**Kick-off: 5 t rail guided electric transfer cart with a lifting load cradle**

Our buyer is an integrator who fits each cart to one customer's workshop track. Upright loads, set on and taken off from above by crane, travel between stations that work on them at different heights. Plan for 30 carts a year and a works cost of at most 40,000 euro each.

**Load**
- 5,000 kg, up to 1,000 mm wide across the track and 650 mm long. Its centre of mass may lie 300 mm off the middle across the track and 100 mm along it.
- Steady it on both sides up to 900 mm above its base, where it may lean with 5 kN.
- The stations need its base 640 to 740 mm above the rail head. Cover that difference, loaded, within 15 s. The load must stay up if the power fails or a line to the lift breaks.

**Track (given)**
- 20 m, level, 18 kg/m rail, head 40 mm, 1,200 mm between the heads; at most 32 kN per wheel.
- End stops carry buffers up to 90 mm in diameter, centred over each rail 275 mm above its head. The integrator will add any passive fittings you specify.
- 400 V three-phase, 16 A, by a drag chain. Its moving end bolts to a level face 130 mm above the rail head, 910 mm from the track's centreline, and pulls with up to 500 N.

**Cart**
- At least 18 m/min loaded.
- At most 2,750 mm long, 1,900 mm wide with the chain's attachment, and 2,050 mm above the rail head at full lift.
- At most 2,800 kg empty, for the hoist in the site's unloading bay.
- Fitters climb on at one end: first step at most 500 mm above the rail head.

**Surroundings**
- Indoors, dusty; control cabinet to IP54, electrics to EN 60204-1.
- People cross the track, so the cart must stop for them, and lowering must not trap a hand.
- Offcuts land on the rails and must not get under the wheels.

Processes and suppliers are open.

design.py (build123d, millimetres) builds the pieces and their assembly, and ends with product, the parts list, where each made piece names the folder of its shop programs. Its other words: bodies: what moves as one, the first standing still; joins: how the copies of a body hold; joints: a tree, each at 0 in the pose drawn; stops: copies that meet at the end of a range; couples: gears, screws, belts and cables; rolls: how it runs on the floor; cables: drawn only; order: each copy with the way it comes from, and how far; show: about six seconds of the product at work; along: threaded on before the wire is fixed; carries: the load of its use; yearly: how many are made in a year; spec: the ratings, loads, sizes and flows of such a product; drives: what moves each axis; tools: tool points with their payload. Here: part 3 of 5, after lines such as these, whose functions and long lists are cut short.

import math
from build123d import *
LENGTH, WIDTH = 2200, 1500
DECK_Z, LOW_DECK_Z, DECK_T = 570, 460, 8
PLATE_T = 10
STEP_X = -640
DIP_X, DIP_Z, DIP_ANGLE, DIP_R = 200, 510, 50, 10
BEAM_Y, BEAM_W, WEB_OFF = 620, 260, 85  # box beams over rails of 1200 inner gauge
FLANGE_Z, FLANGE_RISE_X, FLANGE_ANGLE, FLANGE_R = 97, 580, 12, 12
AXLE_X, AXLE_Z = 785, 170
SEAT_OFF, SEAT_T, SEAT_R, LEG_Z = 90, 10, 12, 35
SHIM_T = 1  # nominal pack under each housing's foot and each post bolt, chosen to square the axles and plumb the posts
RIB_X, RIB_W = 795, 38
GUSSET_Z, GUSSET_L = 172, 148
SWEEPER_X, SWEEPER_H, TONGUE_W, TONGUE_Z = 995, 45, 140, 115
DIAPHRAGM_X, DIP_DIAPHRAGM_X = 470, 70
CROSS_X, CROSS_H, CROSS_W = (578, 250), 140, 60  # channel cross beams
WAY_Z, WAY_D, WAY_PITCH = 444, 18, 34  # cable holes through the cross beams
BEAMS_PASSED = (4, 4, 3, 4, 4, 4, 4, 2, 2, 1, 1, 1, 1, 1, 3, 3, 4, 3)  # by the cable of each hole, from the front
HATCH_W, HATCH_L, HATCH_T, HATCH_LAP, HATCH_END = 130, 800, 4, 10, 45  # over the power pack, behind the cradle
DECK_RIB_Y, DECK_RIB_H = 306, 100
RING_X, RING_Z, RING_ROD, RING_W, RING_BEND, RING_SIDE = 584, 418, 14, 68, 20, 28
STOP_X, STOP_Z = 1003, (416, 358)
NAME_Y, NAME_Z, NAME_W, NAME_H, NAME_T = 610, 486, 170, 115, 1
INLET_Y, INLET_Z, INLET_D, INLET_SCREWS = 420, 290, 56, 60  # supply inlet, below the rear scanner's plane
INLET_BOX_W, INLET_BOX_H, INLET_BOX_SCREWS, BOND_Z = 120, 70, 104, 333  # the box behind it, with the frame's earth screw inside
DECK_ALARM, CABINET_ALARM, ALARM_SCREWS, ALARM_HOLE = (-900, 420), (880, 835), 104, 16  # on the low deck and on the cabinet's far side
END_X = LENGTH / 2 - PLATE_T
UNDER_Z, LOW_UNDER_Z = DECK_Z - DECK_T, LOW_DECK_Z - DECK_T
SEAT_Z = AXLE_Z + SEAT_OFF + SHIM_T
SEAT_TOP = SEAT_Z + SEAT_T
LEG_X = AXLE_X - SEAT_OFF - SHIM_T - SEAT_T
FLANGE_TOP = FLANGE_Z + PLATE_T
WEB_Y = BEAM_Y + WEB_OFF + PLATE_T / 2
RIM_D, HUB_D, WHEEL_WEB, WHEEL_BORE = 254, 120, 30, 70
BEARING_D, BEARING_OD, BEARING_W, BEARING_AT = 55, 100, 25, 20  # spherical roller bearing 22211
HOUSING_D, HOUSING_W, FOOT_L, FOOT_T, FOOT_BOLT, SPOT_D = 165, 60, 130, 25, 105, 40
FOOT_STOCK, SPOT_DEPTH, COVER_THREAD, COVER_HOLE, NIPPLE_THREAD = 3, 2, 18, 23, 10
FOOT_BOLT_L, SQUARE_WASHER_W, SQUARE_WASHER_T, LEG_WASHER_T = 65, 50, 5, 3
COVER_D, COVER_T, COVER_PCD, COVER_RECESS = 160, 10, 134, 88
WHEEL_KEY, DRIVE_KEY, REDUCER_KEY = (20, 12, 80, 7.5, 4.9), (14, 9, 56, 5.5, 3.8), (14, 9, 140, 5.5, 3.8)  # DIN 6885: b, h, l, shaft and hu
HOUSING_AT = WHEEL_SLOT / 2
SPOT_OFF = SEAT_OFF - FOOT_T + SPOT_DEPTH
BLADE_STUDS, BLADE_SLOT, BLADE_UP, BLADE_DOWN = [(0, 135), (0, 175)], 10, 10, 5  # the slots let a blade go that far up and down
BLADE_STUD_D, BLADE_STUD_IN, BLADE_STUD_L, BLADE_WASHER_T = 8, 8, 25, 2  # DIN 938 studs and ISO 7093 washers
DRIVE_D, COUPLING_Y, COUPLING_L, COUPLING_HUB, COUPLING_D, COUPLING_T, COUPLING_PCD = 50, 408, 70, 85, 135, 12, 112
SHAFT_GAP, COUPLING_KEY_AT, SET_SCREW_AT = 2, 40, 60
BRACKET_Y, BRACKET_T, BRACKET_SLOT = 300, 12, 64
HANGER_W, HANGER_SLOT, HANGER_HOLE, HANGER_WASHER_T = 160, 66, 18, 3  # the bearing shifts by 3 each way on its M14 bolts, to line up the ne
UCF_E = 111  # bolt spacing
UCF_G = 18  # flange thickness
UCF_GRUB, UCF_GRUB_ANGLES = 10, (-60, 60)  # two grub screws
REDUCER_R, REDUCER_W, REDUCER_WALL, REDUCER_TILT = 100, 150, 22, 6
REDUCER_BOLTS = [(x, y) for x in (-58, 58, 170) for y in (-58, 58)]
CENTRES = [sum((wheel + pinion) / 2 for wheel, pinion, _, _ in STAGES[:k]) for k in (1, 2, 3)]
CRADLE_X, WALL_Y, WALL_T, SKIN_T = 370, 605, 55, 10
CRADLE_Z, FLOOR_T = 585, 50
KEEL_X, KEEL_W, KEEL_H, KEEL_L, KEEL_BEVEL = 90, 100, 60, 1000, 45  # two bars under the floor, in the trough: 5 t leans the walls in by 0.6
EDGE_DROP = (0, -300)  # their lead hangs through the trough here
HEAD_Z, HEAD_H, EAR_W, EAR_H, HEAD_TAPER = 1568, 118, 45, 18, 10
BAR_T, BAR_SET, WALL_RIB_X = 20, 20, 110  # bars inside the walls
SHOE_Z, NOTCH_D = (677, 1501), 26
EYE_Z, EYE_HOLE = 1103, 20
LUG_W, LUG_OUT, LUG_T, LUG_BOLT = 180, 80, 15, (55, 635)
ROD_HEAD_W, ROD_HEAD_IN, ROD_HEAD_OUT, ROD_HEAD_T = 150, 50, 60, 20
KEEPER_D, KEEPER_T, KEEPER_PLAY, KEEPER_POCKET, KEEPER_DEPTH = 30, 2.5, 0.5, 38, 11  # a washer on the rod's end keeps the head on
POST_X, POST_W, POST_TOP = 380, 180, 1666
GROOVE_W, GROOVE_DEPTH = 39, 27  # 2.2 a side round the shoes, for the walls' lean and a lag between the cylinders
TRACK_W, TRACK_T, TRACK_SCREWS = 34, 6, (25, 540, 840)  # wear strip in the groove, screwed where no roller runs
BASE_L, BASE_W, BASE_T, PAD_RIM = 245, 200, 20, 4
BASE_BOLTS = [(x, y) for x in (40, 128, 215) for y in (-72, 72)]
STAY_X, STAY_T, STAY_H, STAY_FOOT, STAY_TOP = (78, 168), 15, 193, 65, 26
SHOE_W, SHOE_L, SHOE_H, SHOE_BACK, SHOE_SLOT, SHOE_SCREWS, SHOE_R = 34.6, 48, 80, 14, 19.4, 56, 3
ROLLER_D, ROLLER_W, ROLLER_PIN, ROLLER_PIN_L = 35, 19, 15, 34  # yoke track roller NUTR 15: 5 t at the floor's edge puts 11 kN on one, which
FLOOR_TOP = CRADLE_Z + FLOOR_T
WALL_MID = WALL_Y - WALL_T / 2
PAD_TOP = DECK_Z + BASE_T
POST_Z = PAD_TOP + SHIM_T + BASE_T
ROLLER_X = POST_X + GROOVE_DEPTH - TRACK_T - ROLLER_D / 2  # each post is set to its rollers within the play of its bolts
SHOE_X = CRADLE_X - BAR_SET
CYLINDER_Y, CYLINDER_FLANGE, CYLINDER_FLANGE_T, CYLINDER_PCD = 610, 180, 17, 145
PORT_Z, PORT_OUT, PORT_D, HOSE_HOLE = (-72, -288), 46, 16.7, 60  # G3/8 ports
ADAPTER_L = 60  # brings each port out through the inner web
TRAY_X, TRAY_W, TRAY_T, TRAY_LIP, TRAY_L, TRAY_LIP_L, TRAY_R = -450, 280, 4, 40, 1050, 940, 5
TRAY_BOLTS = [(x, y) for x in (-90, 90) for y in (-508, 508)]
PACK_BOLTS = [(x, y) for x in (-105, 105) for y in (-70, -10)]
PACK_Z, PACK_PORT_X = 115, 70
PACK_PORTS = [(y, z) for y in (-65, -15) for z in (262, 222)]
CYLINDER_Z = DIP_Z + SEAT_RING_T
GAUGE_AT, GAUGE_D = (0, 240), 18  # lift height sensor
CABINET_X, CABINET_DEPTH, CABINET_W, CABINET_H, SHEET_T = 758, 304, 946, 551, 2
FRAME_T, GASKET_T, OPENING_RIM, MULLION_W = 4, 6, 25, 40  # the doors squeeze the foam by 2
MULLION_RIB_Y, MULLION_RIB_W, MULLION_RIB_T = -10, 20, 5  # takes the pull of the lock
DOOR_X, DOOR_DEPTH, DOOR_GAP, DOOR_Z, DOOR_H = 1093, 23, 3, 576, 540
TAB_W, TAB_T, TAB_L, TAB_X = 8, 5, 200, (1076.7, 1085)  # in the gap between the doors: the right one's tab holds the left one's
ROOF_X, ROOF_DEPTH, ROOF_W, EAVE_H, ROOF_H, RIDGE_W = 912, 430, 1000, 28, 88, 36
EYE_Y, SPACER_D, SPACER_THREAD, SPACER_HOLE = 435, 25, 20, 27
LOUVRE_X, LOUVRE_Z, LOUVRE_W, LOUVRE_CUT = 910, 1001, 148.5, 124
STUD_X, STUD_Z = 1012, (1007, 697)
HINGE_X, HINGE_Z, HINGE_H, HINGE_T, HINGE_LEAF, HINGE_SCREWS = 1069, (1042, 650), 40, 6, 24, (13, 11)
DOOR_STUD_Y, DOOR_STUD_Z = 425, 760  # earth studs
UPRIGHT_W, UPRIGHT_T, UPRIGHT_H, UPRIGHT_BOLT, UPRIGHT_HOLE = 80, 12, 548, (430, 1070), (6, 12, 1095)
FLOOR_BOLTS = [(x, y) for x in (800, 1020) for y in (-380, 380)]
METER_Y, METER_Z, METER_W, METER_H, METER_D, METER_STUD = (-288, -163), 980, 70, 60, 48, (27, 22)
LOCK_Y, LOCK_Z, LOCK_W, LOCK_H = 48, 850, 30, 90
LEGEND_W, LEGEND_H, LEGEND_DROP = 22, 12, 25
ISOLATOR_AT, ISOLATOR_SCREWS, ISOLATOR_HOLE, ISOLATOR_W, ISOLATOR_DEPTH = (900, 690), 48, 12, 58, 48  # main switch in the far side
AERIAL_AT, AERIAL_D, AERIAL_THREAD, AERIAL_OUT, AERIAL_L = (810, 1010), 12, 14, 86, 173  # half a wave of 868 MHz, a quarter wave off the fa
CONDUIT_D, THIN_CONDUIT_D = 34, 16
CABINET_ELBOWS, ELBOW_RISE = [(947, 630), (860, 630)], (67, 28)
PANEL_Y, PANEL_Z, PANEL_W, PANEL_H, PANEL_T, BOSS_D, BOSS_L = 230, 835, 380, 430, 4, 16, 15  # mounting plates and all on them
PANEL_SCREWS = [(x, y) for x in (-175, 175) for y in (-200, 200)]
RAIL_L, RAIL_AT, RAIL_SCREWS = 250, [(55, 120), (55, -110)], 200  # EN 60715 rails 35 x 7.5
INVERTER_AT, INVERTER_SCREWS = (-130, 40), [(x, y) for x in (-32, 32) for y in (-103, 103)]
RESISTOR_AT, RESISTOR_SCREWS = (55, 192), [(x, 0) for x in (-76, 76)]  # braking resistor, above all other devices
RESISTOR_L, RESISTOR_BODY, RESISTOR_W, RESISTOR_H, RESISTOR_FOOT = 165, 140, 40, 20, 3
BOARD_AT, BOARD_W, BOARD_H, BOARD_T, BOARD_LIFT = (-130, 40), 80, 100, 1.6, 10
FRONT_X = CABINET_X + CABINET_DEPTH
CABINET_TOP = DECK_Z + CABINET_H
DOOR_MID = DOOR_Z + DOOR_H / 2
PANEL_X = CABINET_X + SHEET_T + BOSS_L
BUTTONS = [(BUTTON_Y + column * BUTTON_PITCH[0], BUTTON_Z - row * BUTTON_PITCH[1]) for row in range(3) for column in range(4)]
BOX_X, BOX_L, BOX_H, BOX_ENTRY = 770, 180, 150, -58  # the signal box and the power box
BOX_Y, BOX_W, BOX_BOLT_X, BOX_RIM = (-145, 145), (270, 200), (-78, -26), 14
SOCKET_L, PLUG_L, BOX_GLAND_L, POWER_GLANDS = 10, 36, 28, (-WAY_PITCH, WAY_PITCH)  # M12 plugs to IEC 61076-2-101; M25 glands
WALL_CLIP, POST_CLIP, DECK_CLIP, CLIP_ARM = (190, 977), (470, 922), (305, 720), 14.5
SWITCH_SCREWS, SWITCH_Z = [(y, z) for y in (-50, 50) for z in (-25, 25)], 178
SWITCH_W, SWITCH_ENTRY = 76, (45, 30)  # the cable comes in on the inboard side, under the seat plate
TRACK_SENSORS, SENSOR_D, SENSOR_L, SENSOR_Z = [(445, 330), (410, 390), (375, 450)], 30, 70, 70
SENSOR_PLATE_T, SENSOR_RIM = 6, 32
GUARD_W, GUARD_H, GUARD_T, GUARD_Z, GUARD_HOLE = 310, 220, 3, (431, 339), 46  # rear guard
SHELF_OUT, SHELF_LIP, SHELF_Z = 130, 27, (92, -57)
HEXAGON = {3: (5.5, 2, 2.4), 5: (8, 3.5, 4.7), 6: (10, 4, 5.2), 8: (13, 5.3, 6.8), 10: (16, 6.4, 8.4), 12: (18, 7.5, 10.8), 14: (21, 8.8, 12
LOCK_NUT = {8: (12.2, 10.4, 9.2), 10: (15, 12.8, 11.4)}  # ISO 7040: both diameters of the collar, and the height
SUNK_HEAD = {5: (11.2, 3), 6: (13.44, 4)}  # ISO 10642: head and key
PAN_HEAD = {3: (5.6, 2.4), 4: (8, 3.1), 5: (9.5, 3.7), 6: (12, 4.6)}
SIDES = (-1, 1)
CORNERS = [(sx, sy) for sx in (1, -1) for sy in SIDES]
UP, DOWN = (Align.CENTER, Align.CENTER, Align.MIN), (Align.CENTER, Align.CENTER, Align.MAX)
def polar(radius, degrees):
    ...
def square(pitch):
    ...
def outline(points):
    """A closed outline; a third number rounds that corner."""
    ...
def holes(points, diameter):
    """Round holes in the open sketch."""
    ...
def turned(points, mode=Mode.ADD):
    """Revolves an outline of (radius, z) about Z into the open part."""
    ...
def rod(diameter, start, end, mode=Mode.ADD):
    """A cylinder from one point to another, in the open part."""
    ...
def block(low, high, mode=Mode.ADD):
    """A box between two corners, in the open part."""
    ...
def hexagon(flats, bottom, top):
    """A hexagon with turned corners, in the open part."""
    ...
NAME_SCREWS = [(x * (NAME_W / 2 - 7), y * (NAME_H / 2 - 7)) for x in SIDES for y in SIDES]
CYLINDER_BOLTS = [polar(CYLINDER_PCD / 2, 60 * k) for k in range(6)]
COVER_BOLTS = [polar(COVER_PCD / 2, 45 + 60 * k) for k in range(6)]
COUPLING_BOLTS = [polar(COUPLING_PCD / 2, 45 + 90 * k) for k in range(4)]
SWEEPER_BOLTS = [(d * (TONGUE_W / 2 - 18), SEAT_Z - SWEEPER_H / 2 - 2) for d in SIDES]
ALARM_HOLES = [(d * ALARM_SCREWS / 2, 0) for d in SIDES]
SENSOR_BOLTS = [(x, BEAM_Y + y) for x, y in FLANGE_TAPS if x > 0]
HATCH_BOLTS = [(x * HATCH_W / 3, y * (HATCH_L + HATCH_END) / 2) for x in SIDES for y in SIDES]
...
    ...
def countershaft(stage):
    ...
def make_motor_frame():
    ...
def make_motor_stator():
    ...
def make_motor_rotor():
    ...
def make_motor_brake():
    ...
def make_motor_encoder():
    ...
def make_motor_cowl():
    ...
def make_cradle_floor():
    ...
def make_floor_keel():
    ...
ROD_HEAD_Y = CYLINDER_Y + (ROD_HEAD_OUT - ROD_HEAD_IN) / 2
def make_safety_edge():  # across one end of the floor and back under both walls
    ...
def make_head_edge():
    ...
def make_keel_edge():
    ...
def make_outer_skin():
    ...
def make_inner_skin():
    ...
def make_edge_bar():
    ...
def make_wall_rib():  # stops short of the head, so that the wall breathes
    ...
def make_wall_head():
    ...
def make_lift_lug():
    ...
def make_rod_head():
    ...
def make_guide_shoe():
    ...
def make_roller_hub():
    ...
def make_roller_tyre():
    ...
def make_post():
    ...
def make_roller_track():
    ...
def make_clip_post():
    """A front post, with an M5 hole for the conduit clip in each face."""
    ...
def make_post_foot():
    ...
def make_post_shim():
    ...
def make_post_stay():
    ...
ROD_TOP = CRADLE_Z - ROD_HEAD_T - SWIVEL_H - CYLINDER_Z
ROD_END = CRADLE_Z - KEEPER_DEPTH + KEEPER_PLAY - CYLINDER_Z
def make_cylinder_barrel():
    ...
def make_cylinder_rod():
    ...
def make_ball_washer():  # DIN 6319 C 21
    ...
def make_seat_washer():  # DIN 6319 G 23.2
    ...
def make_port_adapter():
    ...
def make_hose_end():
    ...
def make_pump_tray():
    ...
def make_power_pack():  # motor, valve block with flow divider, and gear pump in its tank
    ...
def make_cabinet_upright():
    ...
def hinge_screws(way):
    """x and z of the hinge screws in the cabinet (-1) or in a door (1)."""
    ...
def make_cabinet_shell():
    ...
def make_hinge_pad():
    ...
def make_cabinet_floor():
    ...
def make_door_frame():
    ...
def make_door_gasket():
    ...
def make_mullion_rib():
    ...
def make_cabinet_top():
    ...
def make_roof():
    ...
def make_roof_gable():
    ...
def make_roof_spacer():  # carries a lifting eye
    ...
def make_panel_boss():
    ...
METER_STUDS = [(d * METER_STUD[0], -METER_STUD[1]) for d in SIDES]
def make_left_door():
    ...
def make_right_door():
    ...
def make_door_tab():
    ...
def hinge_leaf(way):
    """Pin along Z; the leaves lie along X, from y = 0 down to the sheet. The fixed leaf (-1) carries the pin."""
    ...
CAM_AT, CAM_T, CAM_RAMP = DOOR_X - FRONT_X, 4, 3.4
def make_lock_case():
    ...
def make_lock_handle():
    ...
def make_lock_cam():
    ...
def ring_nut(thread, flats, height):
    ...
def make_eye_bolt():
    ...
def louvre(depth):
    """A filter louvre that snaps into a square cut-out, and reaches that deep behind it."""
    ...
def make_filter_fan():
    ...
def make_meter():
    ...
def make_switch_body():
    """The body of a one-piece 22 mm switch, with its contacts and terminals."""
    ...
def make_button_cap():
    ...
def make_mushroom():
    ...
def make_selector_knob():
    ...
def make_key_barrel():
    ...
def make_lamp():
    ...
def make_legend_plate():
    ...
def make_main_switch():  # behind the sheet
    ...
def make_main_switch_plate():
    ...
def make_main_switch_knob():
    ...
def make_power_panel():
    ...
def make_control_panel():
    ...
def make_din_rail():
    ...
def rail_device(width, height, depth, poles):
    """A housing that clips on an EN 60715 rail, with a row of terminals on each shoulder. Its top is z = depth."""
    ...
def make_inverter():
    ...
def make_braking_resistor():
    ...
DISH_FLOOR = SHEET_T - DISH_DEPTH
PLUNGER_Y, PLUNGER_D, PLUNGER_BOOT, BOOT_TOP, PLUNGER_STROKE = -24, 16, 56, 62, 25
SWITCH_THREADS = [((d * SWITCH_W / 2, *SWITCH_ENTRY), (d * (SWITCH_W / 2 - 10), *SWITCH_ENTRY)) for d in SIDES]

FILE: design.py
def make_limit_switch():
    with BuildPart() as switch:
        with BuildSketch():
            RectangleRounded(116, 68, 6)
            holes(SWITCH_SCREWS, 6.6)
        extrude(amount=6)
        with BuildSketch():
            with Locations((0, 12)):
                RectangleRounded(SWITCH_W, 112, 10)
        extrude(amount=56)
        fillet(switch.edges().group_by(Axis.Z)[-1], 5)
        for start, end in SWITCH_THREADS:  # an M16 entry in each side; the unused one stays shut
            rod(16, start, end, Mode.SUBTRACT)
        rod(PLUNGER_BOOT, (0, PLUNGER_Y, 48), (0, PLUNGER_Y, BOOT_TOP))
        rod(PLUNGER_D + 0.1, (0, PLUNGER_Y, 10), (0, PLUNGER_Y, BOOT_TOP), Mode.SUBTRACT)
    return switch.part


def make_switch_plunger():
    """A striker on the track's end stop presses it in; from the creep of 2 m/min that the scanner relay enforces, the brake needs 6 of its stroke, and the buffers meet at 20."""
    head = BOOT_TOP + PLUNGER_STROKE
    with BuildPart() as plunger:
        turned([(0, 38), (PLUNGER_D / 2, 38), (PLUNGER_D / 2, head), (25, head), (25, head + 12, 6), (0, head + 12)])
    return plunger.part


def make_sensor_plate():
    (x0, y0), (x1, _), edge = TRACK_SENSORS[0], TRACK_SENSORS[-1], SENSOR_BOLTS[0][1] + 18
    left, right = (pick(x for x, _ in SENSOR_BOLTS) + way * 20 for pick, way in ((min, -1), (max, 1)))
    with BuildPart() as plate:
        with BuildSketch():
            add(outline([(left, edge, 8), (left, TRACK_SENSORS[-1][1] - SENSOR_RIM, 20), (x1 + SENSOR_RIM, y0 - SENSOR_RIM, 20), (x0 + SENSOR_RIM, y0 - SENSOR_RIM, 20), (right, edge - 40, 20), (right, edge, 8)]))
            holes(SENSOR_BOLTS, 11)
            holes(TRACK_SENSORS, SENSOR_D + 0.5)
        extrude(amount=SENSOR_PLATE_T)
    return plate.part


def make_track_sensor():  # M30 x 1.5 barrel
    with BuildPart() as sensor:
        turned([(0, 0), (SENSOR_D / 2, 0), (SENSOR_D / 2, SENSOR_L - 15), (7, SENSOR_L - 15), (7, SENSOR_L), (0, SENSOR_L)])
    return sensor.part


def make_light_barrier():  # M12 x 1 barrel
    with BuildPart() as eye:
        turned([(0, 0), (6, 0), (6, SKIN_T - 1), (8, SKIN_T - 1), (8, 36), (5, 36), (5, 44), (0, 44)])
    return eye.part


def make_height_sensor():  # M18 x 1 barrel
    with BuildPart() as sensor:
        turned([(0, 0), (GAUGE_D / 2, 0), (GAUGE_D / 2, -50), (6, -50), (6, -62), (0, -62)])
    return sensor.part


def make_alarm():
    with BuildPart() as alarm:
        with BuildSketch():
            SlotOverall(ALARM_SCREWS + 20, 40)
            holes(ALARM_HOLES, 6.6)
        extrude(amount=5)
        turned([(0, 0), (42, 0), (42, 45), (38, 45), (36, 115, 25), (0, 115)])
    return alarm.part


def make_aerial():  # a whip on an elbow, with a sealed bulkhead foot
    with BuildPart() as aerial:
        rod(AERIAL_D, (0, 0, -AERIAL_THREAD), (0, 0, AERIAL_OUT))
        hexagon(19, 0, 8)
        rod(16, (0, -10, AERIAL_OUT), (0, 30, AERIAL_OUT))
        with Locations(Plane((0, 0, AERIAL_OUT), z_dir=(0, 1, 0))):
            Cone(6, 4, AERIAL_L, align=UP)
    return aerial.part


def make_supply_inlet():  # IEC 60309
    with BuildPart() as inlet:
        with BuildSketch():
            RectangleRounded(75, 75, 6)
            holes(square(INLET_SCREWS), 5.5)
        extrude(amount=5)
        turned([(0, -35), (INLET_D / 2, -35), (INLET_D / 2, 5), (31, 5), (31, 50), (28, 50), (28, 12), (0, 12)])
        with Locations((0, 0, 12)):
            with PolarLocations(13.25, 5):
                Cylinder(2.5, 34, align=UP)
    return inlet.part


def make_inlet_box():  # open toward the rear plate
    with BuildPart() as box:
        with BuildSketch():
            RectangleRounded(INLET_BOX_W, INLET_BOX_W, 8)
        extrude(amount=INLET_BOX_H)
        with BuildSketch():
            Rectangle(INLET_BOX_W - 6, INLET_BOX_W - 6)
            holes(square(INLET_BOX_SCREWS), 16)
        extrude(amount=INLET_BOX_H - 3, mode=Mode.SUBTRACT)
        with Locations(*square(INLET_BOX_SCREWS)):
            Cylinder(2.5, 14, align=UP, mode=Mode.SUBTRACT)
        box_gland(Plane.XY.offset(INLET_BOX_H))
    return box.part


def box_gland(face):
    """An M25 gland on that face of the open box."""
    rod(30, face.origin, face.origin + face.z_dir * BOX_GLAND_L)
    rod(14, face.origin - face.z_dir * 3, face.origin + face.z_dir * BOX_GLAND_L, Mode.SUBTRACT)


def box_face(way, y, z):
    """A place on the front (1) or rear (-1) of a box under the deck, at that height in the cart."""
    return Plane((way * BOX_L / 2, y, z - UNDER_Z), x_dir=(0, 1, 0), z_dir=(way, 0, 0))


SOCKET_FACES = [box_face(-1, y - BOX_Y[0], z) for y, z in WAYS[:-2]] + [box_face(1, y, WAY_Z) for y in COLUMNS if y]
GLAND_FACES = [box_face(-1, y, WAY_Z) for y in POWER_GLANDS] + [box_face(1, POWER_GLANDS[0], WAY_Z)]


def deck_box(k):
    """A box under the deck, with its lid below, a terminal strip, and a conduit thread in its top."""
    with BuildPart() as box:
        with BuildSketch():
            RectangleRounded(BOX_L, BOX_W[k], 10)
        extrude(amount=-BOX_H)
        with BuildSketch(Plane.XY.offset(-14)):
            RectangleRounded(BOX_L - 6, BOX_W[k] - 6, 8)
        extrude(amount=17 - BOX_H, mode=Mode.SUBTRACT)
        block((-15, 20 - BOX_W[k] / 2, -55), (15, BOX_W[k] / 2 - 20, -14))
        with Locations(*BOX_SCREWS[k]):
            Cylinder(4, 13, align=DOWN, mode=Mode.SUBTRACT)
        rod(32, (BOX_ENTRY, 0, 0), (BOX_ENTRY, 0, -14), Mode.SUBTRACT)
    return box.part


def make_signal_box():
    with BuildPart() as box:
        add(deck_box(0))
        with Locations(*SOCKET_FACES):
            Cylinder(8, SOCKET_L, align=UP)
        with Locations(*[face.offset(SOCKET_L) for face in SOCKET_FACES]):
            Cylinder(6, 8, align=DOWN, mode=Mode.SUBTRACT)
    return box.part


def make_junction_box():  # for the 400 V cables
    with BuildPart() as box:
        add(deck_box(1))
        for face in GLAND_FACES:
            box_gland(face)
    return box.part


def make_cable_plug():
    with BuildPart() as plug:
        turned([(0, -7), (6, -7), (6, 0), (7.5, 0), (7.5, 12), (6.5, 13), (5, PLUG_L), (0, PLUG_L)])
    return plug.part


def conduit_elbow(thread, thread_length, conduit, rise):
    """A quarter-turn conduit fitting: its thread points to -Z, its mouth to +X at that height."""
    outside, reach = conduit + 10, conduit + 6
    with BuildPart() as elbow:
        rod(thread, (0, 0, -thread_length), (0, 0, 0))
        hexagon(outside, 0, 5)
        rod(outside - 6, (0, 0, 4), (0, 0, rise))
        with Locations((0, 0, rise)):
            Sphere(outside / 2 - 2)
        rod(outside - 6, (0, 0, rise), (reach - 14, 0, rise))
        rod(outside, (reach - 16, 0, rise), (reach, 0, rise))
        rod(thread - 6, (0, 0, -thread_length), (0, 0, rise), Mode.SUBTRACT)
        rod(thread - 7, (0, 0, rise), (reach, 0, rise), Mode.SUBTRACT)
    return elbow.part


def make_cable_gland():
    with BuildPart() as gland:
        turned([(0, -8), (8, -8), (8, 0), (7.6, 3.5), (7.6, 5.5), (10.6, 5.5), (10.6, 19.5), (7.6, 25), (0, 25)])
        hexagon(19, 0, 3.5)
        Cylinder(5, 50, mode=Mode.SUBTRACT)
    return gland.part


def make_grommet():
    bore, groove, flange = 7, WAY_D / 2, WAY_D / 2 + 2
    with BuildPart() as grommet:
        turned([(bore, -1.5), (flange, -1.5), (flange, 0), (groove, 0), (groove, DECK_T), (flange, DECK_T), (groove - 1, DECK_T + 3), (bore, DECK_T + 3)])
    return grommet.part


def make_conduit_clip():
    r = THIN_CONDUIT_D / 2 + 0.2
    with BuildPart() as clip:
        with BuildSketch(Plane.XZ):
            with Locations((0, r + 1.5)):
                Circle(r + 1.5)
            Rectangle(CLIP_ARM + 6, 2, align=(Align.MIN, Align.MIN))
            holes([(0, r + 1.5)], 2 * r)
        extrude(amount=6, both=True)
        rod(5.3, (CLIP_ARM, 0, 0), (CLIP_ARM, 0, 2), Mode.SUBTRACT)
    return clip.part


# ---------------------------------------------------------------- fasteners

# Screws and plain nuts on the wheel units, the drive and the lift are set with thread locker, which no join names


def shank(diameter, length):
    turned([(0, 0), (diameter / 2, 0), (diameter / 2, 0.5 - length), (diameter / 2 - 0.5, -length), (0, -length)])


def hex_bolt(diameter, length):
    with BuildPart() as bolt:
        shank(diameter, length)
        hexagon(HEXAGON[diameter][0], 0, HEXAGON[diameter][1])
    return bolt.part


def hex_nut(diameter):
    return ring_nut(diameter, HEXAGON[diameter][0], HEXAGON[diameter][2])


def lock_nut(diameter):
    (foot, tip, top), height = LOCK_NUT[diameter], HEXAGON[diameter][2]
    with BuildPart() as nut:
        add(hex_nut(diameter))
        turned([(diameter / 2, height), (foot / 2, height), (tip / 2, top), (diameter / 2, top)])
    return nut.part


def washer(bore, outside, thickness):
    with BuildPart() as ring:
        turned([(bore / 2, 0), (outside / 2, 0), (outside / 2, thickness), (bore / 2, thickness)])
    return ring.part


def pan_screw(diameter, length):
    head, height = PAN_HEAD[diameter]
    with BuildPart() as screw:
        shank(diameter, length)
        turned([(0, 0), (head / 2, 0), (head / 2, 0.45 * height), (0.3 * head, height), (0, height)])
        with Locations((0, 0, height)):
            with PolarLocations(0, 2, angular_range=180):
                Box(0.5 * head, 0.12 * head, height, mode=Mode.SUBTRACT)
    return screw.part


def socket(flats, top, depth):
    extrude(Face(Wire.make_polygon([(*polar(flats / math.sqrt(3), 60 * k), top) for k in range(6)])), -depth, mode=Mode.SUBTRACT)


def make_shoe_screw():
    with BuildPart() as screw:
        shank(8, 30)
        turned([(0, 0), (6.5, 0), (6.5, 7.3), (5.8, 8), (0, 8)])
        socket(6, 8, 4.4)
    return screw.part


def sunk_screw(diameter, length):
    head, key = SUNK_HEAD[diameter]
    with BuildPart() as screw:
        shank(diameter, length)
        turned([(0, 0), (head / 2, 0), (0, -head / 2)])
        socket(key, 0, 2)
    return screw.part


def set_screw(diameter):
    """As long as it is thick."""
    with BuildPart() as screw:
        shank(diameter, diameter)
        socket(diameter / 2, 0, 3)
    return screw.part


def make_weld_stud():
    with BuildPart() as stud:
        turned([(0, 0), (3.25, 0), (3.25, 1), (2.5, 1), (2.5, 12), (0, 12)])
    return stud.part

def make_blade_stud():  # its short end jams in the sweeper, clear of the limit switch
    with BuildPart() as stud:
        rod(BLADE_STUD_D, (0, 0, -BLADE_STUD_IN), (0, 0, BLADE_STUD_L))
        chamfer(stud.edges().filter_by(GeomType.CIRCLE), 0.5)
    return stud.part


def make_roller_pin():
    with BuildPart() as pin:
        Cylinder(ROLLER_PIN / 2, ROLLER_PIN_L, align=UP)
        chamfer(pin.edges().filter_by(GeomType.CIRCLE), 0.8)
    return pin.part


# ---------------------------------------------------------------- places

X, Y, Z = Vector(1, 0, 0), Vector(0, 1, 0), Vector(0, 0, 1)


def at(origin, z_way=Z, x_way=X):
    return Location(Plane(origin, x_dir=x_way, z_dir=z_way))


def along(y, x=0, z=0, way=1):
    """For a plate that stands along the cart: its X runs that way, its Y up."""
    return at((x, y, z), -Y * way, X * way)


def across(x, y=0, z=0, way=1):
    """For a plate that stands across the cart: its Z points that way, its Y up."""
    return at((x, y, z), X * way, Y * way)


def on(place, points, z=0, flip=False):
    """Places at points of another place's XY plane; flipped, they point against its Z."""
    return [place * Pos(x, y, z) * Rot(180 * flip, 0, 0) for x, y in points]


def radial(place, radius, z):
    """On the +X side of a shaft, pointing outward."""
    return place * at((radius, 0, z), X, Z)


WHEELS = [at((sx * AXLE_X, sy * BEAM_Y, AXLE_Z), Y * sy, Z) for sx, sy in CORNERS]
HOUSINGS = [at((sx * AXLE_X, sy * BEAM_Y + way * HOUSING_AT, AXLE_Z), Y * way, X * sx if way != sx else -Z) for sx, sy in CORNERS for way in (sy, -sy)]
SEALED = (1, 3)  # the housings that a driven shaft passes through
FOOT_BOLTS = [housing * place for housing in HOUSINGS for place in (at((FOOT_BOLT, SPOT_OFF, HOUSING_W / 2), -Y), at((-SPOT_OFF, -FOOT_BOLT, HOUSING_W / 2), X, Y))]
FOOT_SHIMS = [housing * place for housing in HOUSINGS for place in (at((FOOT_BOLT, SEAT_OFF, HOUSING_W / 2), Y), at((-SEAT_OFF, -FOOT_BOLT, HOUSING_W / 2), -X, -Y))]
FOOT_GRIP = FOOT_T - SPOT_DEPTH + SHIM_T + SEAT_T
UNDER_NUT = [SQUARE_WASHER_T if abs(Plane(bolt).z_dir.Z) > 0.5 else LEG_WASHER_T for bolt in FOOT_BOLTS]  # square on the seats, round on the legs
FOOT_WASHERS = {thickness: [bolt * Pos(0, 0, -FOOT_GRIP - t) for bolt, t in zip(FOOT_BOLTS, UNDER_NUT) if t == thickness] for thickness in UNDER_NUT}
COUPLINGS = [at((AXLE_X, side * COUPLING_Y, AXLE_Z), Y * side * way, Z) for side in SIDES for way in (1, -1)]
DRIVE_SHAFT = at((AXLE_X, 0, AXLE_Z), Y, Z)
SHAFT_BEARING = along(-BRACKET_Y, AXLE_X, AXLE_Z, -1)
GRUBS = [radial(SHAFT_BEARING * Rot(0, 0, angle), DRIVE_D / 2 + UCF_GRUB, GRUB_AT) for angle in UCF_GRUB_ANGLES]
REDUCER = along(BRACKET_Y, AXLE_X, AXLE_Z) * Rot(0, 0, REDUCER_TILT)
MOTOR = REDUCER * Pos(CENTRES[2], 0, REDUCER_W) * Rot(0, 0, -REDUCER_TILT)
CYLINDERS = [at((0, side * CYLINDER_Y, CYLINDER_Z), Z, -Y * side) for side in SIDES]
WALLS = [at((0, 0, 0), Z, X * side) for side in SIDES]
POSTS = [at((sx * POST_X, sy * WALL_MID, 0), Z, X * sx) for sx, sy in CORNERS]
SHOES = [at((sx * SHOE_X, sy * WALL_MID, z), X * sx, Z) for sx, sy in CORNERS for z in SHOE_Z]
ROLLERS = [at((sx * ROLLER_X, sy * WALL_MID, z), Y) for sx, sy in CORNERS for z in SHOE_Z]
RINGS = [along(sy * (WEB_Y + RING_ROD / 2 + 1), sx * RING_X, RING_Z) for sx, sy in CORNERS]
TRAY = Pos(TRAY_X, 0, FLANGE_Z)
PACK = TRAY * along(0, 0, PACK_Z)
ADAPTERS = [radial(cylinder, PORT_OUT, z) for cylinder in CYLINDERS for z in PORT_Z]
HOSE_ENDS = [adapter * Pos(0, 0, ADAPTER_L) for adapter in ADAPTERS] + [TRAY * at((PACK_PORT_X, y, z), X, Z) for y, z in PACK_PORTS]
HATCH = Pos(TRAY_X, 0, DECK_Z)
DISHES = [along(sy * WEB_Y, sx * STOP_X, STOP_Z[sx < 0], -sy) for sx, sy in CORNERS]
GUARDS = [across(sx * LENGTH / 2, 0, GUARD_Z[sx < 0], sx) for sx in (1, -1)]
SHELVES = [[at((sx * (LENGTH / 2 + GUARD_T), 0, GUARD_Z[sx < 0] + z), Z, -Y * sx) for sx in (1, -1)] for z in SHELF_Z]
SWEEPERS = [across(sx * SWEEPER_X, sy * BEAM_Y, 0, sx) for sx, sy in CORNERS]
BLADES = [sweeper * Pos(0, 0, -PLATE_T) for sweeper in SWEEPERS]
BLADE_FIXINGS = [place for sweeper in SWEEPERS for place in on(sweeper, BLADE_STUDS, -PLATE_T / 2, True)]
SWITCHES = [sweeper * Pos(0, SWITCH_Z, PLATE_T / 2) for sweeper in SWEEPERS]
SWITCH_GLANDS = [switch * at((-sx * sy * SWITCH_W / 2, *SWITCH_ENTRY), X * (-sx * sy), Y) for switch, (sx, sy) in zip(SWITCHES, CORNERS)]
SENSOR_PLATE = Pos(0, 0, FLANGE_Z - SENSOR_PLATE_T)
ALARMS = [along(CABINET_W / 2, *CABINET_ALARM, -1), Pos(*DECK_ALARM, LOW_DECK_Z)]
AERIAL = along(CABINET_W / 2, *AERIAL_AT, -1)
ISOLATOR = along(CABINET_W / 2, *ISOLATOR_AT, -1)
BOXES = [Pos(BOX_X, y, UNDER_Z) for y in BOX_Y]
PLUGS = [BOXES[0] * face.offset(SOCKET_L).location for face in SOCKET_FACES]
INLET = across(-LENGTH / 2, INLET_Y, INLET_Z, -1)
INLET_BOX = across(-END_X, INLET_Y, INLET_Z)
BOND = across(-END_X, INLET_Y, BOND_Z)
CROSS_BEAMS = [across(sx * x, 0, UNDER_Z - CROSS_H / 2, sx * way) for x, way in zip(CROSS_X, SIDES) for sx in (1, -1)]
GROMMETS = [at((beam.position.X, y, z), Plane(beam).z_dir, Y) for (y, z), count in zip(WAYS, BEAMS_PASSED) for beam in sorted(CROSS_BEAMS, key=lambda beam: -beam.position.X)[:count]]
GROMMETS += [at((*EDGE_DROP, DIP_Z), -Z)]
TRACKS = [post * across(GROOVE_DEPTH, 0, POST_Z, -1) for post in POSTS]
NAME_PLATE = across(LENGTH / 2, NAME_Y, NAME_Z)
DOORS = across(DOOR_X)
KEYS = on(DOORS, BUTTONS)
LOCK = DOORS * Pos(LOCK_Y, LOCK_Z)
METERS = on(DOORS, [(y, METER_Z) for y in METER_Y])
HINGE_Y = CABINET_W / 2 + HINGE_T
HINGES = [at((HINGE_X, side * HINGE_Y, z), Z * side) for side in SIDES for z in HINGE_Z]
CABINET_SIDES = [along(side * CABINET_W / 2, way=-side) for side in SIDES]
EARTH_STUDS = [along(side * CABINET_W / 2, STUD_X, z, -side) for side in SIDES for z in STUD_Z]
DOOR_STUDS = [across(DOOR_X - SHEET_T, side * DOOR_STUD_Y, DOOR_STUD_Z, -1) for side in SIDES]
PANELS = [across(PANEL_X, side * PANEL_Y, PANEL_Z) for side in SIDES]
RAILS = [place for panel in PANELS for place in on(panel, RAIL_AT, PANEL_T)]
INVERTER = PANELS[0] * Pos(*INVERTER_AT, PANEL_T)
RESISTOR = PANELS[0] * Pos(*RESISTOR_AT, PANEL_T)
BOARD = PANELS[1] * Pos(*BOARD_AT, PANEL_T + BOARD_LIFT)
SIDE_ELBOWS = [at((x, -CABINET_W / 2, z), -Y, -X) for x, z in CABINET_ELBOWS]
DECK_ELBOWS = [at((x, y, DECK_Z), Z, -Y) for x, y in BOX_ENTRIES]
THIN_ELBOWS = [at((x, y, DECK_Z), Z, Y * side) for (x, y), side in zip(THIN_ENTRIES, SIDES)]
CLIPS = [place * Pos(-CLIP_ARM, 0) for side in SIDES for place in (at((WALL_CLIP[0], side * WALL_Y, WALL_CLIP[1]), Y * side, X + Z * 0.3), at((POST_CLIP[0], side * WALL_Y, POST_CLIP[1]), Y * side, X + Z),
                                                                   at((DECK_CLIP[0], side * DECK_CLIP[1], DECK_Z), Z, Y * side - X * 0.3))]

# On the rails: width, height, depth, terminals in a row, then the rail and the place along it of each copy
DEVICES = {
    "Main breaker": (54, 82, 72, 3, [(0, -96)]),
    "Contactor": (45, 78, 92, 4, [(0, -44), (0, 3), (0, 50), (0, 97)]),
    "Power supply": (62, 124, 118, 4, [(1, 90)]),
    "Control breaker": (36, 82, 72, 2, [(1, 35)]),
    "Terminal strip": (130, 62, 48, 20, [(1, -55)]),
    "Control terminals": (130, 84, 64, 24, [(3, -55)]),
    "Controller": (130, 100, 80, 16, [(2, -58)]),
    "Safety relay": (45, 100, 114, 6, [(2, 36)]),
    "Scanner relay": (45, 100, 114, 6, [(2, 85)]),
    "Edge relay": (22.5, 100, 114, 3, [(3, 27)]),
    "Radio receiver": (70, 90, 62, 8, [(3, 80)]),
    "Sensor fuse": (6.2, 58, 73, 1, [(3, 120)]),
}


def rail_devices(name):
    part = rail_device(*DEVICES[name][:4])
    return [RAILS[rail] * Pos(x, 0) * part for rail, x in DEVICES[name][4]]


def copies(part, places):
    return [place * part for place in places]


if __name__ == "__main__":
    switch_body, cap, mushroom, lamp, nut22 = make_switch_body(), make_button_cap(), make_mushroom(), make_lamp(), ring_nut(22, 27, 5)
    stops = [dish * Pos(0, 0, DISH_FLOOR + 1) for dish in DISHES] + [KEYS[2]]
    nut_behind = Pos(0, 0, -SHEET_T) * Rot(180, 0, 0)
    earth_points = [stud * nut_behind for stud in EARTH_STUDS] + [stud * Pos(0, 0, 1) for stud in DOOR_STUDS]
    assembly = Compound(children=[
        *copies(make_bottom_flange(), [at((0, side * BEAM_Y, 0), Z, X * side) for side in SIDES]),  # Bottom flange
        *copies(make_outer_web(), [along(side * (BEAM_Y + WEB_OFF)) for side in SIDES]),  # Outer web
        *copies(make_inner_web(), [along(side * (BEAM_Y - WEB_OFF)) for side in SIDES]),  # Inner web
        *copies(make_diaphragm(), [across(sx * DIAPHRAGM_X, sy * BEAM_Y, FLANGE_TOP) for sx, sy in CORNERS]),  # Diaphragm
        *copies(make_dip_diaphragm(), [across(sx * DIP_DIAPHRAGM_X, sy * BEAM_Y, FLANGE_TOP) for sx, sy in CORNERS]),  # Dip diaphragm
        *copies(make_seat_plate(), [at((sx * LEG_X, sy * BEAM_Y, SEAT_Z), Z, X * sx) for sx, sy in CORNERS]),  # Seat plate
        *copies(make_leg_gusset(), [at((sx * LEG_X, sy * WEB_Y, GUSSET_Z), -Z * sx * sy, -X * sx) for sx, sy in CORNERS]),  # Leg gusset
        *copies(make_front_rib(), [across(RIB_X, side * (WEB_Y + RIB_W / 2), SEAT_TOP) for side in SIDES]),  # Front rib
        *copies(make_rear_rib(), [across(-RIB_X, side * (WEB_Y + RIB_W / 2), SEAT_TOP) for side in SIDES]),  # Rear rib
        *copies(make_sweeper_bar(), [sweeper * Pos(0, 0, -PLATE_T) for sweeper in SWEEPERS]),  # Sweeper bar
        *copies(make_sweeper(), SWEEPERS),  # Sweeper
        *copies(hex_bolt(10, 20), [place for sweeper in SWEEPERS for place in on(sweeper, SWEEPER_BOLTS, -1.5 * PLATE_T, True)]),  # Sweeper bolt
        *copies(make_sweeper_blade(), BLADES),  # Sweeper blade
        *copies(make_blade_stud(), BLADE_FIXINGS),  # Blade stud
        *copies(washer(8.4, 24, BLADE_WASHER_T), [stud * Pos(0, 0, PLATE_T) for stud in BLADE_FIXINGS]),  # Blade washer
        *copies(lock_nut(BLADE_STUD_D), [stud * Pos(0, 0, PLATE_T + BLADE_WASHER_T) for stud in BLADE_FIXINGS]),  # Blade nut
        *copies(make_cross_beam(), CROSS_BEAMS),  # Cross beam
        *copies(make_grommet(), GROMMETS),  # Grommet
        *copies(make_deck_rib(), [along(side * DECK_RIB_Y, -(END_X + CROSS_X[0]) / 2, LOW_UNDER_Z - DECK_RIB_H) for side in SIDES]),  # Deck rib
        along(BRACKET_Y + BRACKET_T / 2) * make_drive_bracket(),  # Drive bracket-1
        along(-BRACKET_Y - BRACKET_T / 2) * make_bearing_hanger(),  # Bearing hanger-1
        across(END_X + PLATE_T / 2) * make_front_plate(),  # Front plate-1
        across(-END_X - PLATE_T / 2) * make_rear_plate(),  # Rear plate-1
        Location() * make_trough(),  # Trough-1
        Pos(0, 0, UNDER_Z) * make_front_deck(),  # Front deck-1
        Pos(STEP_X, 0, UNDER_Z) * make_middle_deck(),  # Middle deck-1
        HATCH * make_hatch_cover(),  # Hatch cover-1
        *copies(hex_bolt(8, 12), on(HATCH, HATCH_BOLTS, HATCH_T)),  # Hatch bolt
        Pos(0, 0, LOW_UNDER_Z) * make_low_deck(),  # Low deck-1
        across(STEP_X + PLATE_T / 2, 0, LOW_DECK_Z) * make_step_plate(),  # Step plate-1
        *copies(make_cylinder_seat(), [Pos(0, side * CYLINDER_Y, DIP_Z) for side in SIDES]),  # Cylinder seat
        *copies(make_post_pad(), [post * Pos(0, 0, DECK_Z) for post in POSTS]),  # Post pad
        *copies(make_cabinet_upright(), [across(CABINET_X - UPRIGHT_T / 2, way=side) for side in SIDES]),  # Cabinet upright
        *copies(make_lifting_ring(), RINGS),  # Lifting ring
        *copies(make_ring_saddle(), [at((sx * RING_X, sy * WEB_Y, RING_Z), -X * sy, Z) for sx, sy in CORNERS]),  # Ring saddle
        NAME_PLATE * make_name_plate(),  # Name plate-1
        *copies(pan_screw(3, 6), on(NAME_PLATE, NAME_SCREWS, NAME_T)),  # Name plate screw

        *copies(make_wheel(), WHEELS),  # Wheel
        *copies(make_driven_shaft(), WHEELS[:2]),  # Driven shaft
        *copies(make_idle_shaft(), WHEELS[2:]),  # Idle shaft
        *copies(parallel_key(WHEEL_KEY), [radial(wheel, WHEEL_BORE / 2 - WHEEL_KEY[3], 0) for wheel in WHEELS]),  # Wheel key
        *copies(make_bearing_housing(), HOUSINGS),  # Bearing housing
        *copies(make_housing_shim(), FOOT_SHIMS),  # Housing shim
        *copies(make_wheel_seal(), HOUSINGS),  # Wheel seal
        *copies(make_bearing_outer_ring(), [housing * Pos(0, 0, BEARING_AT + BEARING_W / 2) for housing in HOUSINGS]),  # Bearing outer ring
        *copies(make_bearing_inner_ring(), [housing * Pos(0, 0, BEARING_AT + BEARING_W / 2) for housing in HOUSINGS]),  # Bearing inner ring
        *copies(make_circlip(), [housing * Pos(0, 0, BEARING_AT + BEARING_W) for housing in HOUSINGS]),  # Circlip
        *copies(make_blind_cover(), [housing * Pos(0, 0, HOUSING_W) for k, housing in enumerate(HOUSINGS) if k not in SEALED]),  # Blind cover
        *copies(make_seal_cover(), [HOUSINGS[k] * Pos(0, 0, HOUSING_W) for k in SEALED]),  # Seal cover
        *copies(make_stub_seal(), [HOUSINGS[k] * Pos(0, 0, HOUSING_W + COVER_T) * Rot(180, 0, 0) for k in SEALED]),  # Stub seal
        *copies(hex_bolt(8, 25), [place for housing in HOUSINGS for place in on(housing, COVER_BOLTS, HOUSING_W + COVER_T)]),  # Cover bolt
        *copies(make_grease_nipple_nipple(), [housing * at(NIPPLE_WAY * (HOUSING_D / 2) + Z * (HOUSING_W / 2), NIPPLE_WAY, Z) for housing in HOUSINGS]),  # Grease nipple
        *copies(hex_bolt(20, FOOT_BOLT_L), FOOT_BOLTS),  # Housing bolt
        *copies(make_square_washer(), FOOT_WASHERS[SQUARE_WASHER_T]),  # Square washer
        *copies(washer(21, 37, LEG_WASHER_T), FOOT_WASHERS[LEG_WASHER_T]),  # Housing washer
        *copies(hex_nut(20), [bolt * Pos(0, 0, -FOOT_GRIP - t) * Rot(180, 0, 0) for bolt, t in zip(FOOT_BOLTS, UNDER_NUT)]),  # Housing nut

        DRIVE_SHAFT * make_drive_shaft(),  # Drive shaft-1
        *copies(parallel_key(DRIVE_KEY), [radial(place, DRIVE_D / 2 - DRIVE_KEY[3], z) for place, z in [*((wheel, STUB_KEY_AT) for wheel in WHEELS[:2]), *((DRIVE_SHAFT, z) for z in DRIVE_KEYS)]]),  # Drive key
        radial(DRIVE_SHAFT, DRIVE_D / 2 - REDUCER_KEY[3], REDUCER_KEY_AT) * parallel_key(REDUCER_KEY),  # Reducer key-1
        *copies(make_coupling_half(), COUPLINGS),  # Coupling half
        *copies(make_coupling_hub(), COUPLINGS),  # Coupling hub
        *copies(set_screw(8), [radial(half, DRIVE_D / 2 - DRIVE_KEY[3] + DRIVE_KEY[1] + 8, SET_SCREW_AT) for half in COUPLINGS]),  # Set screw
        *copies(hex_bolt(10, 40), [place for half in COUPLINGS[::2] for place in on(half, COUPLING_BOLTS, COUPLING_T)]),  # Coupling bolt
        *copies(lock_nut(10), [place for half in COUPLINGS[::2] for place in on(half, COUPLING_BOLTS, -COUPLING_T, True)]),  # Coupling nut
        REDUCER * make_reducer_case(),  # Reducer case-1
        at((AXLE_X, BRACKET_Y, AXLE_Z), -Y, Z) * make_reducer_output(),  # Reducer output-1
        REDUCER * Pos(CENTRES[0], 0) * countershaft(0),  # Slow countershaft-1
        REDUCER * Pos(CENTRES[1], 0) * countershaft(1),  # Fast countershaft-1
        MOTOR * make_motor_frame(),  # Motor frame-1
        MOTOR * make_motor_stator(),  # Motor stator-1
        MOTOR * make_motor_rotor(),  # Motor rotor-1
        MOTOR * make_motor_brake(),  # Motor brake-1
        MOTOR * make_motor_encoder(),  # Motor encoder-1
        MOTOR * make_motor_cowl(),  # Motor cowl-1
        *copies(hex_bolt(12, 30), on(REDUCER, REDUCER_BOLTS, -BRACKET_T, True)),  # Reducer bolt
        SHAFT_BEARING * make_ucf_housing(),  # Flange housing-1
        SHAFT_BEARING * make_ucf_outer_ring(),  # Insert outer ring-1
        SHAFT_BEARING * make_ucf_inner_ring(),  # Insert inner ring-1
        *copies(set_screw(UCF_GRUB), GRUBS),  # Grub screw
        *copies(hex_bolt(14, 50), on(SHAFT_BEARING, square(UCF_E), UCF_G)),  # Hanger bolt
        *copies(washer(15, 44, HANGER_WASHER_T), on(SHAFT_BEARING, square(UCF_E), -BRACKET_T, True)),  # Hanger washer
        *copies(hex_nut(14), on(SHAFT_BEARING, square(UCF_E), -BRACKET_T - HANGER_WASHER_T, True)),  # Hanger nut

        *copies(make_cylinder_barrel(), CYLINDERS),  # Cylinder barrel
        *copies(make_cylinder_rod(), CYLINDERS),  # Cylinder rod
        *copies(make_ball_washer(), [cylinder * Pos(0, 0, ROD_TOP) for cylinder in CYLINDERS]),  # Ball washer
        *copies(make_seat_washer(), [cylinder * Pos(0, 0, ROD_TOP) for cylinder in CYLINDERS]),  # Seat washer
        *copies(washer(10.5, KEEPER_D, KEEPER_T), [cylinder * Pos(0, 0, ROD_END) for cylinder in CYLINDERS]),  # Keeper washer
        *copies(hex_bolt(10, 20), [cylinder * Pos(0, 0, ROD_END + KEEPER_T) for cylinder in CYLINDERS]),  # Keeper bolt
        *copies(make_port_adapter(), ADAPTERS),  # Port adapter
        *copies(hex_bolt(12, 30), [place for side in SIDES for place in on(Pos(0, side * CYLINDER_Y, CYLINDER_Z), CYLINDER_BOLTS, CYLINDER_FLANGE_T)]),  # Cylinder bolt
        *copies(make_hose_end(), HOSE_ENDS),  # Hose end
        TRAY * make_pump_tray(),  # Pump tray-1
        PACK * make_power_pack(),  # Power pack-1
        *copies(hex_bolt(8, 25), on(TRAY, PACK_BOLTS, 8)),  # Pump bolt
        *copies(lock_nut(8), on(TRAY, PACK_BOLTS, -TRAY_T, True)),  # Pump nut
        *copies(hex_bolt(10, 16), on(TRAY, TRAY_BOLTS, -TRAY_T, True)),  # Tray bolt

        Pos(0, 0, CRADLE_Z) * make_cradle_floor(),  # Cradle floor-1
        *copies(make_floor_keel(), [at((side * KEEL_X, 0, CRADLE_Z - KEEL_H / 2), Z, Y) for side in SIDES]),  # Floor keel
        *copies(make_safety_edge(), [wall * Pos(0, 0, CRADLE_Z) for wall in WALLS]),  # Safety edge
        *copies(make_keel_edge(), [at((side * KEEL_X, 0, CRADLE_Z - KEEL_H), Z, Y) for side in SIDES]),  # Keel edge
        *copies(make_head_edge(), [wall * Pos(0, ROD_HEAD_Y, CRADLE_Z - ROD_HEAD_T) for wall in WALLS]),  # Head edge
        *copies(make_outer_skin(), [along(side * (WALL_Y - SKIN_T / 2)) for side in SIDES]),  # Outer skin
        *copies(make_inner_skin(), [along(side * (WALL_Y - WALL_T + SKIN_T / 2)) for side in SIDES]),  # Inner skin
        *copies(make_edge_bar(), [across(sx * SHOE_X, sy * WALL_MID, 0, sx) for sx, sy in CORNERS]),  # Edge bar
        *copies(make_wall_rib(), [across(sx * WALL_RIB_X, sy * WALL_MID, FLOOR_TOP) for sx, sy in CORNERS]),  # Wall rib
        *copies(make_wall_head(), [wall * Pos(0, WALL_Y - WALL_T, HEAD_Z) for wall in WALLS]),  # Wall head
        *copies(make_lift_lug(), [wall * Pos(0, 0, CRADLE_Z) for wall in WALLS]),  # Lift lug
        *copies(make_rod_head(), [wall * Pos(0, 0, CRADLE_Z - ROD_HEAD_T) for wall in WALLS]),  # Rod head
        *copies(hex_bolt(12, 30), [place for wall in WALLS for place in on(wall, LUG_BOLTS, CRADLE_Z + LUG_T)]),  # Lug bolt
        *copies(make_guide_shoe(), SHOES),  # Guide shoe
        *copies(make_shoe_screw(), [place for shoe in SHOES for place in on(shoe, [(d * SHOE_SCREWS / 2, 0) for d in SIDES], SHOE_BACK)]),  # Shoe screw
        *copies(make_roller_pin(), [roller * Pos(0, 0, -ROLLER_PIN_L / 2) for roller in ROLLERS]),  # Roller pin
        *copies(make_roller_hub(), ROLLERS),  # Roller hub
        *copies(make_roller_tyre(), ROLLERS),  # Roller tyre
        *copies(make_light_barrier(), [at((0, side * (WALL_Y - WALL_T + 1), EYE_Z), Y * side) for side in SIDES]),  # Light barrier
        *copies(make_clip_post(), [post * Pos(0, 0, POST_Z) for post in POSTS[:2]]),  # Front post
        *copies(make_post(), [post * Pos(0, 0, POST_Z) for post in POSTS[2:]]),  # Rear post
        *copies(make_roller_track(), TRACKS),  # Roller track
        *copies(sunk_screw(6, 16), [place for track in TRACKS for place in on(track, [(0, y) for y in TRACK_SCREWS], TRACK_T)]),  # Track screw
        *copies(make_post_shim(), [place for post in POSTS for place in on(post, BASE_BOLTS, PAD_TOP)]),  # Post shim
        *copies(make_post_foot(), [post * Pos(0, 0, POST_Z - BASE_T) for post in POSTS]),  # Post foot
        *copies(make_post_stay(), [across(sx * (POST_X + x), sy * WALL_Y, POST_Z, sy) for sx, sy in CORNERS for x in STAY_X]),  # Post stay
        *copies(washer(17, 30, 3), [place for post in POSTS for place in on(post, BASE_BOLTS, POST_Z)]),  # Post washer
        *copies(hex_bolt(16, 40), [place for post in POSTS for place in on(post, BASE_BOLTS, POST_Z + 3)]),  # Post bolt

        Location() * make_cabinet_shell(),  # Cabinet shell-1
        *copies(make_hinge_pad(), [along(side * (CABINET_W / 2 - SHEET_T), HINGE_X + way * HINGE_SCREWS[0], DOOR_MID, side) for way in SIDES for side in SIDES]),  # Hinge pad
        Pos(0, 0, DECK_Z) * make_cabinet_floor(),  # Cabinet floor-1
        across(FRONT_X, 0, DECK_Z + CABINET_H / 2) * make_door_frame(),  # Door frame-1
        along(MULLION_RIB_Y, FRONT_X - MULLION_RIB_W / 2, DECK_Z + SHEET_T) * make_mullion_rib(),  # Mullion rib-1

        across(FRONT_X + FRAME_T, 0, DECK_Z + CABINET_H / 2) * make_door_gasket(),  # Door gasket-1
        Pos(ROOF_X, 0, CABINET_TOP) * make_cabinet_top(),  # Cabinet top-1
        Pos(ROOF_X, 0, CABINET_TOP) * make_roof(),  # Roof-1
        *copies(make_roof_gable(), [along(side * (ROOF_W - SHEET_T) / 2, ROOF_X, CABINET_TOP) for side in SIDES]),  # Roof gable
        *copies(make_roof_spacer(), [Pos(ROOF_X, side * EYE_Y, CABINET_TOP + SHEET_T) for side in SIDES]),  # Roof spacer
        *copies(make_eye_bolt(), [at((ROOF_X, side * EYE_Y, CABINET_TOP + ROOF_H), Z, Y) for side in SIDES]),  # Eye bolt
        *copies(hex_bolt(8, 12), on(Pos(0, 0, DECK_Z), FLOOR_BOLTS, SHEET_T) + on(across(CABINET_X), [(side * UPRIGHT_BOLT[0], UPRIGHT_BOLT[1]) for side in SIDES], SHEET_T)),  # Cabinet bolt
        CABINET_SIDES[0] * Pos(LOUVRE_X, LOUVRE_Z) * louvre(18),  # Louvre-1
        CABINET_SIDES[1] * Pos(-LOUVRE_X, LOUVRE_Z) * make_filter_fan(),  # Filter fan-1
        *copies(pan_screw(5, 12), EARTH_STUDS),  # Earth screw
        *copies(make_weld_stud(), DOOR_STUDS),  # Door stud
        BOND * Pos(0, 0, 0.6) * pan_screw(5, 10),  # Bonding screw-1
        *copies(washer(5.3, 10, 0.6), earth_points + [BOND]),  # Toothed washer
        *copies(hex_nut(5), [place * Pos(0, 0, 0.6) for place in earth_points]),  # Earth nut
        DOORS * make_left_door(),  # Left door-1
        DOORS * make_right_door(),  # Right door-1
        *copies(make_door_tab(), [along(side * (DOOR_GAP - TAB_T / 2), x, LOCK_Z - TAB_L / 2) for side, x in zip(SIDES, TAB_X)]),  # Door tab
        *copies(hinge_leaf(-1), HINGES),  # Hinge fixed leaf
        *copies(hinge_leaf(1), HINGES),  # Hinge door leaf
        *copies(sunk_screw(5, 16), [at((x, side * HINGE_Y, z), Y * side) for side in SIDES for way in SIDES for x, z in hinge_screws(way)]),  # Hinge screw
        LOCK * make_lock_case(),  # Lock case-1
        LOCK * make_lock_handle(),  # Lock handle-1
        LOCK * Pos(0, 0, -CAM_AT) * make_lock_cam(),  # Lock cam-1
        LOCK * Pos(0, 0, -CAM_AT - CAM_T) * Rot(180, 0, 0) * pan_screw(5, 10),  # Cam screw-1
        *copies(nut22, [place * nut_behind for place in [dish * Pos(0, 0, DISH_FLOOR) for dish in DISHES] + [LOCK] + KEYS]),  # Panel nut
        METERS[0] * make_meter(),  # Voltmeter-1
        METERS[1] * make_meter(),  # Ammeter-1
        *copies(hex_nut(3), [place for meter in METERS for place in on(meter, METER_STUDS, -SHEET_T, True)]),  # Meter nut
        *copies(switch_body, [KEYS[0], KEYS[8]]),  # Start switch
        *copies(cap, [KEYS[0], KEYS[8]]),  # Start button
        KEYS[1] * switch_body,  # Stop switch-1
        KEYS[1] * cap,  # Stop button-1
        KEYS[3] * switch_body,  # Key switch-1
        KEYS[3] * make_key_barrel(),  # Key barrel-1
        *copies(switch_body, [KEYS[7], KEYS[10], KEYS[11]]),  # Selector switch
        *copies(make_selector_knob(), [KEYS[7], KEYS[10], KEYS[11]]),  # Selector knob
        *copies(switch_body, stops),  # Emergency stop switch
        *copies(mushroom, stops),  # Emergency stop head
        *copies(lamp, [KEYS[4], KEYS[6]]),  # Red lamp
        KEYS[5] * lamp,  # Amber lamp-1
        KEYS[9] * lamp,  # Green lamp-1
        *copies(make_legend_plate(), [key * Pos(0, -LEGEND_DROP) for key in KEYS]),  # Legend plate
        ISOLATOR * make_main_switch(),  # Main switch-1
        ISOLATOR * make_main_switch_plate(),  # Main switch plate-1
        ISOLATOR * make_main_switch_knob(),  # Main switch knob-1
        *copies(pan_screw(4, 12), on(ISOLATOR, square(ISOLATOR_SCREWS), 4)),  # Main switch screw
        *copies(make_panel_boss(), [place for panel in PANELS for place in on(panel, PANEL_SCREWS, -BOSS_L)]),  # Panel boss
        PANELS[0] * make_power_panel(),  # Power panel-1
        PANELS[1] * make_control_panel(),  # Control panel-1
        *copies(pan_screw(6, 12), [place for panel in PANELS for place in on(panel, PANEL_SCREWS, PANEL_T)]),  # Panel screw
        *copies(make_din_rail(), RAILS),  # DIN rail
        *copies(pan_screw(4, 8), [place for panel in PANELS for place in on(panel, RAIL_TAPS, PANEL_T + 1)] + on(INVERTER, INVERTER_SCREWS, 3)),  # Rail screw
        INVERTER * make_inverter(),  # Inverter-1
        RESISTOR * make_braking_resistor(),  # Braking resistor-1
        *copies(pan_screw(4, 8), on(RESISTOR, RESISTOR_SCREWS, RESISTOR_FOOT)),  # Resistor screw
        *rail_devices("Main breaker"),  # Main breaker
        *rail_devices("Contactor"),  # Contactor
        *rail_devices("Power supply"),  # Power supply
        *rail_devices("Terminal strip"),  # Terminal strip
        *rail_devices("Control breaker"),  # Control breaker
        *rail_devices("Control terminals"),  # Control terminals
